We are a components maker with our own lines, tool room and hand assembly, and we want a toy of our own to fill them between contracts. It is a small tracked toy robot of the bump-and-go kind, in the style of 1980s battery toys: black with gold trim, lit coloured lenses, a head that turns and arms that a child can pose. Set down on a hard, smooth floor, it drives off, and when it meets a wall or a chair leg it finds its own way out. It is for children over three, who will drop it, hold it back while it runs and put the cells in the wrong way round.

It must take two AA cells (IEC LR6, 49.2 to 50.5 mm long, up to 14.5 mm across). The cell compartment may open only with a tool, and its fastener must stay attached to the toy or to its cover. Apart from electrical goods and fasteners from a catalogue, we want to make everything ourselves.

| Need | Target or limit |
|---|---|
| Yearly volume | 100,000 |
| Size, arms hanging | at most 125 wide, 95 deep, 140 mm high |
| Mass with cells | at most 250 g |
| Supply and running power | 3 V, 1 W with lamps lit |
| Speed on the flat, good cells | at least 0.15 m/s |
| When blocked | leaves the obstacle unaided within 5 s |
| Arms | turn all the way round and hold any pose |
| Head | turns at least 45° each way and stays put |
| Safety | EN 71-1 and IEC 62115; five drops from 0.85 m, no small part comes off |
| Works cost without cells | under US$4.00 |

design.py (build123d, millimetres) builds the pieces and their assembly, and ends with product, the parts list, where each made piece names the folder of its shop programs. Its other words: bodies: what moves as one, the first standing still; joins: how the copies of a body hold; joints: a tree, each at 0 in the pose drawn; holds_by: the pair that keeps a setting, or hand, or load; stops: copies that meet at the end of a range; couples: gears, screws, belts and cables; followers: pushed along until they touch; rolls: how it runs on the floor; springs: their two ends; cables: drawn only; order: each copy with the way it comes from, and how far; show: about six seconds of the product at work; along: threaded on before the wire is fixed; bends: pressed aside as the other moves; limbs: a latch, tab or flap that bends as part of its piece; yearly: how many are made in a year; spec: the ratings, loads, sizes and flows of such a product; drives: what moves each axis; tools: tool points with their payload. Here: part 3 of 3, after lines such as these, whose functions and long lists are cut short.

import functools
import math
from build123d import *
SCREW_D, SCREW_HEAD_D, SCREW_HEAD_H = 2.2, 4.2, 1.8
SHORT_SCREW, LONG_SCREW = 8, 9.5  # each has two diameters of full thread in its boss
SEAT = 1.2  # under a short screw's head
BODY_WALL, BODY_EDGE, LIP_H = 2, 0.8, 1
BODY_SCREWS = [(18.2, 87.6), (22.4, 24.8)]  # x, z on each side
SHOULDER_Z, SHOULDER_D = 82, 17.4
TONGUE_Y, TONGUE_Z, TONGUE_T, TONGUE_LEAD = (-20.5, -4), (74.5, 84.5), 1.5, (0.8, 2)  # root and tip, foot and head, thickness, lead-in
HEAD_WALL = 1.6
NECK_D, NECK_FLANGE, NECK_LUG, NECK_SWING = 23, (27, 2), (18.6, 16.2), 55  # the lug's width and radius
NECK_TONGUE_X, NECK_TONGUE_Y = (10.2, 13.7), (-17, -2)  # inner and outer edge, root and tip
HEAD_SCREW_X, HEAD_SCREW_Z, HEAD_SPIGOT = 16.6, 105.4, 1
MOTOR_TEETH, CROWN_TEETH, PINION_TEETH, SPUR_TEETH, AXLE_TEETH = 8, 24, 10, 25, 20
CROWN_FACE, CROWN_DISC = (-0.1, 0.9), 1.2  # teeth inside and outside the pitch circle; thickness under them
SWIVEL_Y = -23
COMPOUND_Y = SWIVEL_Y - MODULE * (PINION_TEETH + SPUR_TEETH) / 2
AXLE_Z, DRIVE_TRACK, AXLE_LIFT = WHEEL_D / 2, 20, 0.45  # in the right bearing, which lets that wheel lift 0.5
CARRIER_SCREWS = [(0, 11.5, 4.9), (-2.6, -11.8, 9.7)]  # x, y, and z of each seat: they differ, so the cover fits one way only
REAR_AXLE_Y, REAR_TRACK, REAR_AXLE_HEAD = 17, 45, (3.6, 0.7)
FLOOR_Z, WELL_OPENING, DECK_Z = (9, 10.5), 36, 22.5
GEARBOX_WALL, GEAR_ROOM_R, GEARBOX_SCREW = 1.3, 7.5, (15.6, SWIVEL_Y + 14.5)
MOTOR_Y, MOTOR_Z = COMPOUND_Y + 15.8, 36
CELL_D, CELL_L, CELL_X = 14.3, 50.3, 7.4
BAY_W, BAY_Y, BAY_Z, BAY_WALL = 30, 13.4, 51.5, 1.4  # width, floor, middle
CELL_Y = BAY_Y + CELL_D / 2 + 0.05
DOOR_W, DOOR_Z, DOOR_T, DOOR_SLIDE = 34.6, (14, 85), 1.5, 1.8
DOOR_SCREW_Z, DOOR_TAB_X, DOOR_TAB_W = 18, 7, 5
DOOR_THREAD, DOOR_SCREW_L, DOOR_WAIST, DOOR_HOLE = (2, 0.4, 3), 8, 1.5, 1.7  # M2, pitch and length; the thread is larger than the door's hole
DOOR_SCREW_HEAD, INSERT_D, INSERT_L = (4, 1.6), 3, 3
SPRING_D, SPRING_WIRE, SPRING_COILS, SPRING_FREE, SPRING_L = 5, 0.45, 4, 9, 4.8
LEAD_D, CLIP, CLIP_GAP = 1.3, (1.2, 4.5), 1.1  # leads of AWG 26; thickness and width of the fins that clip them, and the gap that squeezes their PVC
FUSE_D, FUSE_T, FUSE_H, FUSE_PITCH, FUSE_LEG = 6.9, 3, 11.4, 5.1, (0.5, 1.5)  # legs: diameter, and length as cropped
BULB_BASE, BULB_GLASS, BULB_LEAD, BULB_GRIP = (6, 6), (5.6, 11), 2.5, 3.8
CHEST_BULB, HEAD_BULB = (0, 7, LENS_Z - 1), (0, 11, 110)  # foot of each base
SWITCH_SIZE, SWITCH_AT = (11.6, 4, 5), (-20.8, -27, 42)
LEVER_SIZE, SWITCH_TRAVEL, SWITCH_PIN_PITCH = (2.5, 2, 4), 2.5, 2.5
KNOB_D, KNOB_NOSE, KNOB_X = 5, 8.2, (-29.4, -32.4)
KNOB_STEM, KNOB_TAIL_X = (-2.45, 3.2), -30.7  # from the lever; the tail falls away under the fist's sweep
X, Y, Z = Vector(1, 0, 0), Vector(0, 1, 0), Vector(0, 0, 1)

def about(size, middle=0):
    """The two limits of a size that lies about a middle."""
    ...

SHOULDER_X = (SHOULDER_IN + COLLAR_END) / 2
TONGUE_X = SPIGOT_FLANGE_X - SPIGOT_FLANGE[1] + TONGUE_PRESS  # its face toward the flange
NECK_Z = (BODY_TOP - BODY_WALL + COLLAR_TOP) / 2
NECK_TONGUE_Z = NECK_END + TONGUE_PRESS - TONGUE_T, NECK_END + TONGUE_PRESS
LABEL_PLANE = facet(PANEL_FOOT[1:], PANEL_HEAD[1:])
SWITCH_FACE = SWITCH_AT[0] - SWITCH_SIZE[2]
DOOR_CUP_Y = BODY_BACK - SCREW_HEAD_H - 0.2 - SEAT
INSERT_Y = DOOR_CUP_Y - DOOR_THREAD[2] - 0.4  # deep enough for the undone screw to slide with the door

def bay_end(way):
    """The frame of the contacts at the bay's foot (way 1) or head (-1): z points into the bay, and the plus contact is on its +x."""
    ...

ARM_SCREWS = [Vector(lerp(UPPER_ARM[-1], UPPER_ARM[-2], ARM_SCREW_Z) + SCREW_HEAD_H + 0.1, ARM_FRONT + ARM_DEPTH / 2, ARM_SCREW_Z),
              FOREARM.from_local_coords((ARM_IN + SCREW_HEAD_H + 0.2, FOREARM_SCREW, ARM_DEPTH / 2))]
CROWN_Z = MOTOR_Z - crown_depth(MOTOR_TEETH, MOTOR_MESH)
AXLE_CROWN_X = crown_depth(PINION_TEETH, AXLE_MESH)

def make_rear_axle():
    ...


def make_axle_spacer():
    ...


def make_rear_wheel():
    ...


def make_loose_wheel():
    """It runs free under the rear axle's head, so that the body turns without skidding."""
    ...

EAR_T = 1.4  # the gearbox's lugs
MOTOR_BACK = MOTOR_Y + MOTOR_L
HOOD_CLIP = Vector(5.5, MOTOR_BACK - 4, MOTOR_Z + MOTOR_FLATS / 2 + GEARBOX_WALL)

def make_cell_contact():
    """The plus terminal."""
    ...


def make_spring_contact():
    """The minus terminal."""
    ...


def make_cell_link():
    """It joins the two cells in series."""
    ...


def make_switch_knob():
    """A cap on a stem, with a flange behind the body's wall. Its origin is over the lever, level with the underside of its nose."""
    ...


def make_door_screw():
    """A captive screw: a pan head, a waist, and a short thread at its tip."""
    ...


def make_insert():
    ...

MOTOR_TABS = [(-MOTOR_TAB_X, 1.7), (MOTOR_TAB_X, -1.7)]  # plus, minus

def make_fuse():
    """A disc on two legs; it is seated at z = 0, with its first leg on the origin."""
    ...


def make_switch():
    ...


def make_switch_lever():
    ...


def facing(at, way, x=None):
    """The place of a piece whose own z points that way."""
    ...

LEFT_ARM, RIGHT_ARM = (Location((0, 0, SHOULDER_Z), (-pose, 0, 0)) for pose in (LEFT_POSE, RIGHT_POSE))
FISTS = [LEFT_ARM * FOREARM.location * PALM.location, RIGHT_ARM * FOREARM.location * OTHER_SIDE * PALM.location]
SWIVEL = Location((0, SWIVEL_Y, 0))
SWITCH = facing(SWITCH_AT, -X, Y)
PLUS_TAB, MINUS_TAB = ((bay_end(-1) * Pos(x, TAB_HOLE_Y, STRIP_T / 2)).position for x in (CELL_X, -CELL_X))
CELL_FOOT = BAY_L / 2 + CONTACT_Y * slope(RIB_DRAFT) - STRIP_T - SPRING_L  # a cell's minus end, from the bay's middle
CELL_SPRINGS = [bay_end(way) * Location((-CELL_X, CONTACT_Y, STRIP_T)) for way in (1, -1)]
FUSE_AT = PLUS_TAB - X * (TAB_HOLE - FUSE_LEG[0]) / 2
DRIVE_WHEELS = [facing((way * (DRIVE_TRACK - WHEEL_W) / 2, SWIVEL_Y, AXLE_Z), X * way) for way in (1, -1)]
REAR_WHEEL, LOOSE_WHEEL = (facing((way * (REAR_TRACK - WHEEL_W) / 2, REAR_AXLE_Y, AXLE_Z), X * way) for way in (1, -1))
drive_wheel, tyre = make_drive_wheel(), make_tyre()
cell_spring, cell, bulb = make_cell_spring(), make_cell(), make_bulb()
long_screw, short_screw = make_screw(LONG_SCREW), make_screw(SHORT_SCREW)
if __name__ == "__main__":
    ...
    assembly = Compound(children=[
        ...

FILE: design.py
        facing((AXLE_CROWN_X + CROWN_DISC, SWIVEL_Y, AXLE_Z), X) * make_axle_spacer(),  # Axle spacer-1
        *[place * drive_wheel for place in DRIVE_WHEELS],  # Drive wheel
        *[place * tyre for place in DRIVE_WHEELS],  # Tyre
        facing((0, REAR_AXLE_Y, AXLE_Z), X) * make_rear_axle(),  # Rear axle-1
        REAR_WHEEL * make_rear_wheel(),  # Rear wheel-1
        LOOSE_WHEEL * make_loose_wheel(),  # Loose wheel-1
        bay_end(-1) * Location((CELL_X, 0, 0)) * make_cell_contact(),  # Cell contact-1
        bay_end(-1) * Location((-CELL_X, 0, 0)) * make_spring_contact(),  # Spring contact-1
        bay_end(1) * make_cell_link(),  # Cell link-1
        *[place * cell_spring for place in CELL_SPRINGS],  # Cell spring
        *[facing((-way * CELL_X, CELL_Y, BAY_Z - way * CELL_FOOT), Z * way) * cell for way in (1, -1)],  # Cell
        *[facing(at, -Y, X) * bulb for at in (CHEST_BULB, HEAD_BULB)],  # Bulb
        SWITCH * make_switch(),  # Switch-1
        SWITCH * make_switch_lever(),  # Switch lever-1
        SWITCH * Location((-SWITCH_TRAVEL / 2, 0, SWITCH_AT[0] - KNOB_X[0])) * make_switch_knob(),  # Switch knob-1
        *[facing((way * x, BODY_WALL, z), Y) * long_screw for x, z in BODY_SCREWS for way in (1, -1)],  # Long screw
        *[Location((way * GEARBOX_SCREW[0], GEARBOX_SCREW[1], MOTOR_Z + EAR_T)) * long_screw for way in (1, -1)],  # Long screw
        *[LEFT_ARM * facing(head, -X) * short_screw for head in ARM_SCREWS],  # Short screw
        *[RIGHT_ARM * facing((-head.X, head.Y, head.Z), X) * short_screw for head in ARM_SCREWS],  # Short screw
        *[SWIVEL * facing(seat, -Z) * short_screw for seat in CARRIER_SCREWS],  # Short screw
        *[facing((way * HEAD_SCREW_X, HEAD_SPIGOT + SEAT, HEAD_SCREW_Z), Y) * short_screw for way in (1, -1)],  # Short screw
        facing((0, DOOR_CUP_Y + SEAT, DOOR_SCREW_Z), Y) * make_door_screw(),  # Door screw-1
        facing((0, INSERT_Y, DOOR_SCREW_Z), Y) * make_insert(),  # Door insert-1
        Location(FUSE_AT) * make_fuse(),  # Fuse-1
    ])


# ---------------------------------------------------------------- product


def made(material, finish, *names, **more):
    """Entries for pieces that the maker makes."""
    return {name: {"folder": name.lower().replace(" ", "_"), "material": material, "finish": finish, **more} for name in names}


def put(copies, way=None, travel=30):
    """A step of the assembly."""
    step = {"put": copies if isinstance(copies, list) else [copies]}
    return step if way is None else {**step, "from": list(way), "travel": travel}


def arm_steps(side, n, way):
    """One arm, built aside."""
    palm = FISTS[n - 1].z_axis.direction
    return {"group": f"{side} arm", "steps": [
        put(f"{side} arm shell-1"), put(f"Elbow band-{n}", X * way), put(f"{side} arm lid-1", -X * way),
        put([f"Short screw-{2 * n - 1}", f"Short screw-{2 * n}"], -X * way), put(f"Fist panel-{n}", palm, 10)]}


def lead(colour, *through):
    """A PVC-covered lead; a point is on the frame unless it names a body."""
    return {"d": LEAD_D, "finish": f"{colour} plastic", "through": [[*(p[:-2] or ["frame"]), list(p[-2]), list(p[-1])] for p in through]}


def clipped(way, layer):
    """A lead's way from a motor terminal through the hood's clip, on the right (way -1) or left (1)."""
    tab, x, z = MOTOR_PLUS if way < 0 else MOTOR_MINUS, way * HOOD_CLIP.X, HOOD_CLIP.Z + (layer + 0.6) * LEAD_D
    return [(tab, Z), ((way * (9.4 - layer * 0.7), 10.8, 42.5 + layer), Z), ((x, HOOD_CLIP.Y + 2.4, z), -Y), ((x, HOOD_CLIP.Y - 2.4, z), -Y)]


def from_head(n, way):
    """A lead's way from the neck's clip up to the head bulb."""
    y = NECK_D / 2 - HEAD_WALL - 2.3 - n * (LEAD_D + 0.1)
    return [("head", (0, y, NECK_Z - 3), Z), ("head", (0, y, NECK_Z + 3), Z), ("head", (way, 9.8, 104), (0, 0.8, 1)), ("head", HEAD_LEADS[n], Z)]


def hinge(name, on, moves, at, axis, **more):
    return {"name": name, "type": "hinge", "on": on, "moves": moves, "at": list(at), "axis": list(axis), **more}

def tongue_limb(side, way):
    """A shoulder's tongue, which bends inward about its root."""
    x, (root, tip) = TONGUE_X - TONGUE_T / 2, TONGUE_Y
    low, high = sorted(way * limit for limit in about(TONGUE_T + 0.6, x))
    return {"name": f"{side} tongue", "of": "Body front-1", "box": [[low, root, TONGUE_Z[0] - 0.3], [high, tip + 0.3, TONGUE_Z[1] + 0.3]],
            "at": [way * x, root, SHOULDER_Z], "axis": [0, 0, way], "range": [0, 4]}


def neck_limb(side, way):
    """A tongue of the neck, which bends down about its root."""
    (root, tip), (foot, head) = NECK_TONGUE_Y, NECK_TONGUE_Z
    low, high = sorted(way * x for x in NECK_TONGUE_X)
    return {"name": f"{side} neck tongue", "of": "Body front-1", "box": [[low - 0.3, root, foot - 0.3], [high + 0.3, tip + 0.3, head + 0.3]],
            "at": [(low + high) / 2, root, (foot + head) / 2], "axis": [-1, 0, 0], "range": [0, 4]}


GOLD = "#c4a068 paint"
MOTOR_NAME = "small brushed DC motor 130, 3 V, 3600 rpm, 0.12 A, shaft knurled 4.5 to 7 from the can"
SWITCH_NAME = "slide switch SPDT, 11.6 x 4, 2.5 mm travel, lever 4, 1 A 6 V"
RATIO = CROWN_TEETH / MOTOR_TEETH * SPUR_TEETH / PINION_TEETH  # from the motor to the drive shaft
FUSE_OUT = FUSE_AT - (FUSE_PITCH, 0, FUSE_LEG[1] - 0.2)
MOTOR_PLUS, MOTOR_MINUS = (Vector(x + math.copysign(0.3, x), MOTOR_BACK + 1.7, MOTOR_Z + z + 0.6) for x, z in MOTOR_TABS)
SWITCH_IN, SWITCH_OUT = (Vector(SWITCH_AT) + (3, y, 0) for y in (0, SWITCH_PIN_PITCH))
CHEST_LEADS, HEAD_LEADS = ([Vector(at) + (x, BULB_LEAD - 0.5, -0.2) for x in (-1, 1)] for at in (CHEST_BULB, HEAD_BULB))

product = {
    "name": "Bump-and-go toy robot",
    "yearly": 100000,
    "pieces": {
        **made("ABS", "black plastic", "Body front", "Body rear", "Battery door", "Floor plate", "Head front", "Head rear", "Left arm shell", "Left arm lid",
               "Right arm shell", "Right arm lid", "Carrier cover", "Switch knob"),
        **made("acetal (POM)", "black plastic", "Carrier"),
        **made("ABS", GOLD, "Elbow band", "Fist panel"),
        **made("ABS", GOLD, "Tread", set=True),
        **made("ABS", "#d99a12 clear", "Chest lens"),  # the lenses are of a clear grade
        **made("ABS", "#c0141e clear", "Dome"),
        **made("ABS", "#6cc832 clear", "Visor", "Ear lens"),
        **made("PET", "white plastic", "Label"),
        **made("acetal (POM)", "white plastic", "Motor pinion", "Spur gear", "Shaft pinion"),
        **made("PA6", "#e8e2d0 plastic", "Gearbox base", "Gearbox lid", "Compound gear", "Axle crown"),
        **made("PP", "black plastic", "Drive wheel", "Rear wheel", "Loose wheel"),
        **made("rubber NR", "black rubber", "Tyre"),
        **made("cold-heading steel C10C", "nickel", "Gear pin", "Drive shaft", "Drive axle", "Rear axle"),
        **made("brass C260", "brass", "Axle spacer"),
        **made("steel DC01", "nickel", "Cell contact", "Spring contact", "Cell link"),
        **made("spring steel", "nickel", "Cell spring"),
        **made("stainless spring steel 301", "stainless steel", "Axle spring", flexible=True),
        "Motor": {"bought": MOTOR_NAME, "material": "steel", "finish": "zinc steel", "grams": 17},
        "Motor shaft": {"bought": MOTOR_NAME, "material": "steel", "finish": "steel", "grams": 0.5},
        "Capacitor": {"bought": "ceramic disc capacitor 100 nF 50 V", "material": "ceramic", "finish": "#c8782a plastic", "grams": 0.15},
        "Fuse": {"bought": "resettable PTC fuse, radial, 6 V, holds 0.75 A, trips at 1.3 A", "material": "plastic", "finish": "#d8b020 plastic", "grams": 0.2},
        "Switch": {"bought": SWITCH_NAME, "material": "zinc steel", "finish": "zinc steel", "grams": 0.5},
        "Switch lever": {"bought": SWITCH_NAME, "material": "nylon", "finish": "black plastic", "grams": 0.05},
        "Bulb": {"bought": "self-flashing bulb 3 V 0.3 W, 6 mm base, with insulated flying leads", "material": "glass", "finish": "clear", "grams": 0.5},
        "Cell": {"bought": "CELL AA", "grams": 23},  # alkaline
        "Door screw": {"bought": "captive pan head screw M2 x 8, waisted, thread 3 long", "material": "steel", "finish": "zinc steel", "grams": 0.25,
                       "threads": [{"male": True, "d": DOOR_THREAD[0], "pitch": DOOR_THREAD[1], "from": [0, 0, DOOR_THREAD[2] - DOOR_SCREW_L], "to": [0, 0, -DOOR_SCREW_L]}]},
        "Door insert": {"bought": f"INSERT M{DOOR_THREAD[0]}x{INSERT_L}"},
        "Long screw": {"bought": f"TAPPING {SCREW_D}x{LONG_SCREW}"},
        "Short screw": {"bought": f"TAPPING {SCREW_D}x{SHORT_SCREW}"},
    },
    "bodies": {
        "frame": ["Body front-1"],
        "head": ["Head front-1", "Head rear-1", "Dome-1", "Visor-1", "Ear lens-1", "Ear lens-2", "Bulb-2", "Short screw-7", "Short screw-8"],
        "left arm": ["Left arm shell-1", "Left arm lid-1", "Elbow band-1", "Fist panel-1", "Short screw-1", "Short screw-2"],
        "right arm": ["Right arm shell-1", "Right arm lid-1", "Elbow band-2", "Fist panel-2", "Short screw-3", "Short screw-4"],
        "rotor": ["Motor shaft-1", "Motor pinion-1"],
        "compound": ["Compound gear-1"],
        "shaft": ["Drive shaft-1", "Spur gear-1", "Shaft pinion-1"],
        "carrier": ["Carrier-1", "Carrier cover-1", "Axle spring-1", "Short screw-5", "Short screw-6"],
        "drive wheels": ["Drive axle-1", "Axle crown-1", "Axle spacer-1", "Drive wheel-1", "Drive wheel-2", "Tyre-1", "Tyre-2"],
        "rear wheels": ["Rear axle-1", "Rear wheel-1"],
        "loose wheel": ["Loose wheel-1"],
        "slider": ["Switch lever-1", "Switch knob-1"],
    },
    "joins": [
        ["Tread-1", "Body front-1", "stake"], ["Tread-2", "Body front-1", "stake"], ["Chest lens-1", "Body front-1", "glue"], ["Label-1", "Body front-1", "glue"],
        ["Visor-1", "Head front-1", "glue"],
        ["Elbow band-1", "Left arm shell-1", "glue"], ["Fist panel-1", "Left arm shell-1", "glue"],
        ["Elbow band-2", "Right arm shell-1", "glue"], ["Fist panel-2", "Right arm shell-1", "glue"],
        ["Motor pinion-1", "Motor shaft-1", "press"], ["Gear pin-1", "Gearbox base-1", "press"],
        ["Spur gear-1", "Drive shaft-1", "press"], ["Shaft pinion-1", "Drive shaft-1", "press"], ["Axle crown-1", "Drive axle-1", "press"],
        ["Drive wheel-1", "Drive axle-1", "press"], ["Drive wheel-2", "Drive axle-1", "press"], ["Rear wheel-1", "Rear axle-1", "press"],
        *[[f"Tyre-{n}", f"Drive wheel-{n}", "press"] for n in (1, 2)],  # stretched over the rim's bead
        *[[copy, "Body rear-1", "press"] for copy in ("Cell contact-1", "Spring contact-1", "Cell link-1")],  # barbed
        ["Cell spring-1", "Cell link-1", "crimp"], ["Cell spring-2", "Spring contact-1", "crimp"], ["Door insert-1", "Body rear-1", "press"],  # the insert is set hot
        ["Bulb-1", "Body rear-1", "glue"], ["Bulb-2", "Head rear-1", "glue"],
        ["Capacitor-1", "Motor-1", "solder"], ["Fuse-1", "Cell contact-1", "solder"],
    ],
    "joints": [
        hinge("left shoulder", "frame", "left arm", (SHOULDER_X, 0, SHOULDER_Z), -X, holds_by=["Body front-1", "Left arm lid-1"]),
        hinge("right shoulder", "frame", "right arm", (-SHOULDER_X, 0, SHOULDER_Z), -X, holds_by=["Body front-1", "Right arm lid-1"]),
        hinge("neck", "frame", "head", (0, 0, NECK_Z), Z, range=[-NECK_SWING, NECK_SWING], holds_by=["Body front-1", "Head front-1"]),
        hinge("drive shaft", "frame", "shaft", (0, SWIVEL_Y, DECK_Z), Z),
        # The carrier stands while the wheels roll, and goes round with the shaft when they are stopped.
        hinge("swivel", "shaft", "carrier", (0, SWIVEL_Y, DECK_Z), Z),
        hinge("drive axle", "carrier", "drive wheels", (0, SWIVEL_Y, AXLE_Z), X),
        hinge("compound gear", "frame", "compound", (0, COMPOUND_Y, CROWN_Z), Z),
        hinge("motor", "frame", "rotor", (0, MOTOR_Y, MOTOR_Z), Y),
        hinge("rear axle", "frame", "rear wheels", (0, REAR_AXLE_Y, AXLE_Z), X),
        hinge("loose wheel", "frame", "loose wheel", LOOSE_WHEEL.position, X),  # it runs on the rear axle
        {"name": "switch", "type": "slide", "on": "frame", "moves": "slider", "at": [SWITCH_FACE, *SWITCH_AT[1:]], "axis": [0, 1, 0], "range": [0, SWITCH_TRAVEL],
         "holds_by": ["Switch-1", "Switch lever-1"]},
    ],
    "stops": [{"joint": "neck", "at": way * NECK_SWING, "between": ["Head rear-1", "Body front-1"]} for way in (-1, 1)],
    "limbs": [tongue_limb("left", 1), tongue_limb("right", -1), neck_limb("left", 1), neck_limb("right", -1)],
    "followers": [
        *[{"joint": f"{side.lower()} tongue", "between": ["Body front-1", f"{side} arm lid-1"], "toward": -1} for side in ("Left", "Right")],
        *[{"joint": f"{side} neck tongue", "between": ["Body front-1", "Head front-1", "Head rear-1"], "toward": -1} for side in ("left", "right")],
    ],
    "bends": [["Axle spring-1", "Drive axle-1"]],
    "springs": [{"copy": f"Cell spring-{n}", "from": ["frame", list(place.position)], "to": ["frame", list((place * Pos(0, 0, SPRING_L)).position)]}
                for n, place in enumerate(CELL_SPRINGS, 1)],
    "couples": [
        {"follows": "drive axle", "drive": "swivel", "ratio": PINION_TEETH / AXLE_TEETH, "between": ["Axle crown-1", "Shaft pinion-1"]},
        {"follows": "compound gear", "drive": "drive shaft", "ratio": -SPUR_TEETH / PINION_TEETH, "between": ["Compound gear-1", "Spur gear-1"]},
        {"follows": "motor", "drive": "compound gear", "ratio": CROWN_TEETH / MOTOR_TEETH, "between": ["Motor pinion-1", "Compound gear-1"]},
    ],
    # The motor gives 0.59 mN m at 2900 rpm and 3.5 mN m stalled; two stages of gears pass on 70% of it.
    "drives": [{"joint": "drive shaft", "by": ["Motor-1", "Motor shaft-1"], "rated": 0.0031, "peak": 0.018, "speed": 2900 * 6 / RATIO}],
    "tools": [{"on": f"Fist panel-{n}", "at": list(place.position), "payload_kg": 0} for n, place in enumerate(FISTS, 1)],  # the fists are closed
    "rolls": {"along": [0, -1, 0], "driven_by": "drive axle",
              "wheels": [["drive axle", "Tyre-1"], ["drive axle", "Tyre-2"], ["rear axle", "Rear wheel-1"], ["loose wheel", "Loose wheel-1"]]},
    # One rail: 3 V from two AA cells in series, 0.32 A running and 0.73 A stalled. The fuse sits on the plus tab; the slide switch after it is the only stop.
    # Behind it, in parallel: the motor (0.12 A) with its capacitor, the chest bulb and the head bulb (0.1 A each). There is no board or sensor.
    # Switch and contacts get their leads on the bench, and the bulbs come with theirs. The last joints are at the motor's two terminals and the fuse,
    # which stand in the open while the shells lie apart; the three leads to the rear shell have loops that let it lie 45 clear.
    "cables": [
        lead("red", (FUSE_OUT, -Z), ((-14, 9.5, 60), -Z), ((-16.5, 4, 45), -Y), ((-18, -4, 53), Z), ((-18.5, -9.5, 64), -Y), ((-15, -16, 53), (0.4, -0.4, -1)),
             ((-10.5, -23, 45), (0, -1, -0.7)), (SWITCH_IN, -X)),  # fuse to switch
        lead("red", *clipped(-1, 0), ((-8, -12, 46.2), (-0.3, -1, 0)), ((-12.5, -21.5, 43.5), (-0.4, -1, -0.3)), (SWITCH_OUT, -X)),  # motor to switch
        lead("black", *clipped(1, 0), ((11, -12, 47), X), ((18, -2, 48), Y), ((17, 7, 55), (-0.3, 0.4, 1)), ((10, 10.2, 69), (-0.3, 0, 1)), (MINUS_TAB, Z)),  # motor to cells
        lead("red", *clipped(-1, 1), ((-1, -14, 48), X), ((3, -2, 50), Y), ((0, 8, 57), (-0.1, 0.4, 1)), (CHEST_LEADS[0], Z)),  # chest bulb
        lead("black", (CHEST_LEADS[1], -Z), ((1.4, 9, 65), (0.3, 0, -1)), ((4.6, 9, 61.8), X), ((7.4, 9.6, 66), Z), (MINUS_TAB, Z)),
        lead("red", *clipped(-1, 2), ((-8, -5, 55), Z), ((-10, 0, 72), Z), ((-5, 3, 86), (0.6, 0.3, 1)), *from_head(0, -1)),  # head bulb
        lead("black", *clipped(1, 1), ((8, -5, 55), Z), ((10, 0, 72), Z), ((5, 2, 86), (-0.6, 0.3, 1)), *from_head(1, 1)),
    ],
    "order": [
        put("Body front-1"),
        put(["Tread-1", "Tread-2"], -Y, 20), put("Chest lens-1", Y, 40),
        {"put": ["Switch knob-1"], "path": [[0, KNOB_NOSE + KNOB_STEM[0], 0], [10, 0, 0], [0, 40, 0]]},
        {"put": ["Switch-1", "Switch lever-1"], "path": [[10, 0, 0], [0, 40, 0]]},
        {"group": "chassis", "steps": [
            put("Floor plate-1"), {"group": "rear axle", "steps": [put("Rear axle-1"), put("Loose wheel-1", X, 55)]}, put("@rear axle", -X, 60),
            put("Rear wheel-1", X, 15), put("Gearbox base-1", Z),
            {"group": "carrier", "steps": [
                put("Carrier-1"), {"group": "shaft", "steps": [put("Drive shaft-1"), put("Shaft pinion-1", -Z, 10)]}, put("@shaft", -Z)]},
            put("@carrier", -Z), put("Spur gear-1", Z, 20),  # pressed on while an anvil can still reach the shaft's foot
            put("Axle spring-1", -Z, 15),
            {"group": "axle", "steps": [
                put("Drive axle-1"), put("Axle crown-1", X, 20), put("Axle spacer-1", X, 15), put("Drive wheel-1", X, 10), put("Drive wheel-2", -X, 10),
                put("Tyre-1", X, 10), put("Tyre-2", -X, 10)]}, put("@axle", -Z),
            put("Carrier cover-1", -Z, 15), put(["Short screw-5", "Short screw-6"], -Z, 15), put("Gear pin-1", Z, 20), put("Compound gear-1", Z, 20),
            {"group": "motor", "steps": [put(["Motor-1", "Motor shaft-1"]), put("Motor pinion-1", -Y, 12), put("Capacitor-1", Y, 10)]}, put("@motor", Z, 20),
            put("Gearbox lid-1", Z, 20), put(["Long screw-5", "Long screw-6"], Z, 20)]},
        put("@chassis", Y, 60),
        {"group": "head", "steps": [
            put("Head rear-1"), put("Bulb-2", -Y, 20), put(["Dome-1", "Ear lens-1", "Ear lens-2"], -Y, 30),
            {"group": "face", "steps": [put("Head front-1"), put("Visor-1", Y, 30)]}, put("@face", -Y),
            put(["Short screw-7", "Short screw-8"], Y)]},
        put("@head", Y, 40),  # the front shell lies on its face in a nest, which also holds the head and both arms
        arm_steps("Left", 1, 1), put("@Left arm", Y, 60),
        arm_steps("Right", 2, -1), put("@Right arm", Y, 70),
        {"group": "back", "steps": [
            put("Body rear-1"), put("Door insert-1", Y, 15), put("Cell contact-1", Y, 25),
            {"group": "link", "steps": [put("Cell link-1"), put("Cell spring-1", Z, 10)]}, put("@link", Y, 25),
            {"group": "minus", "steps": [put("Spring contact-1"), put("Cell spring-2", -Z, 10)]}, put("@minus", Y, 25),
            {"put": ["Fuse-1"], "path": [[0, 0, FUSE_LEG[1] + 0.5], [0, -20, 0]]}, put("Bulb-1", -Y, 20)]},
        put("@back", Y, 45), put([f"Long screw-{n}" for n in (1, 2, 3, 4)], Y, 40),  # the leads are soldered just before it closes
        put("Label-1", LABEL_PLANE.z_dir, 10), put(["Cell-1", "Cell-2"], Y, 25),
        {"put": ["Battery door-1"], "path": [[0, 0, 0.1 - DOOR_SLIDE], [0, 15, 0]]},
        put("Door screw-1", Y, 15),  # its thread is driven through the door this once
    ],
    "show": [
        {"move": {"left shoulder": 70, "right shoulder": -50, "neck": 40}, "seconds": 1},
        {"move": {"switch": SWITCH_TRAVEL, "neck": 0}, "light": True, "seconds": 0.5},
        {"move": {"drive shaft": -1440, "swivel": 1440}, "light": True, "seconds": 1.2, "steady": True},
        {"move": {"drive shaft": -1800, "neck": -40}, "light": True, "seconds": 1.3},
        {"move": {"drive shaft": -3240, "swivel": 2880, "left shoulder": 0, "right shoulder": 100}, "light": True, "seconds": 1.2, "steady": True},
        {"move": {"switch": 0, "right shoulder": 0, "neck": 0}, "seconds": 0.8},
    ],
    "spec": {"size": [111, None, 123], "grams": 200, "volts": 3, "watts": 1},
}
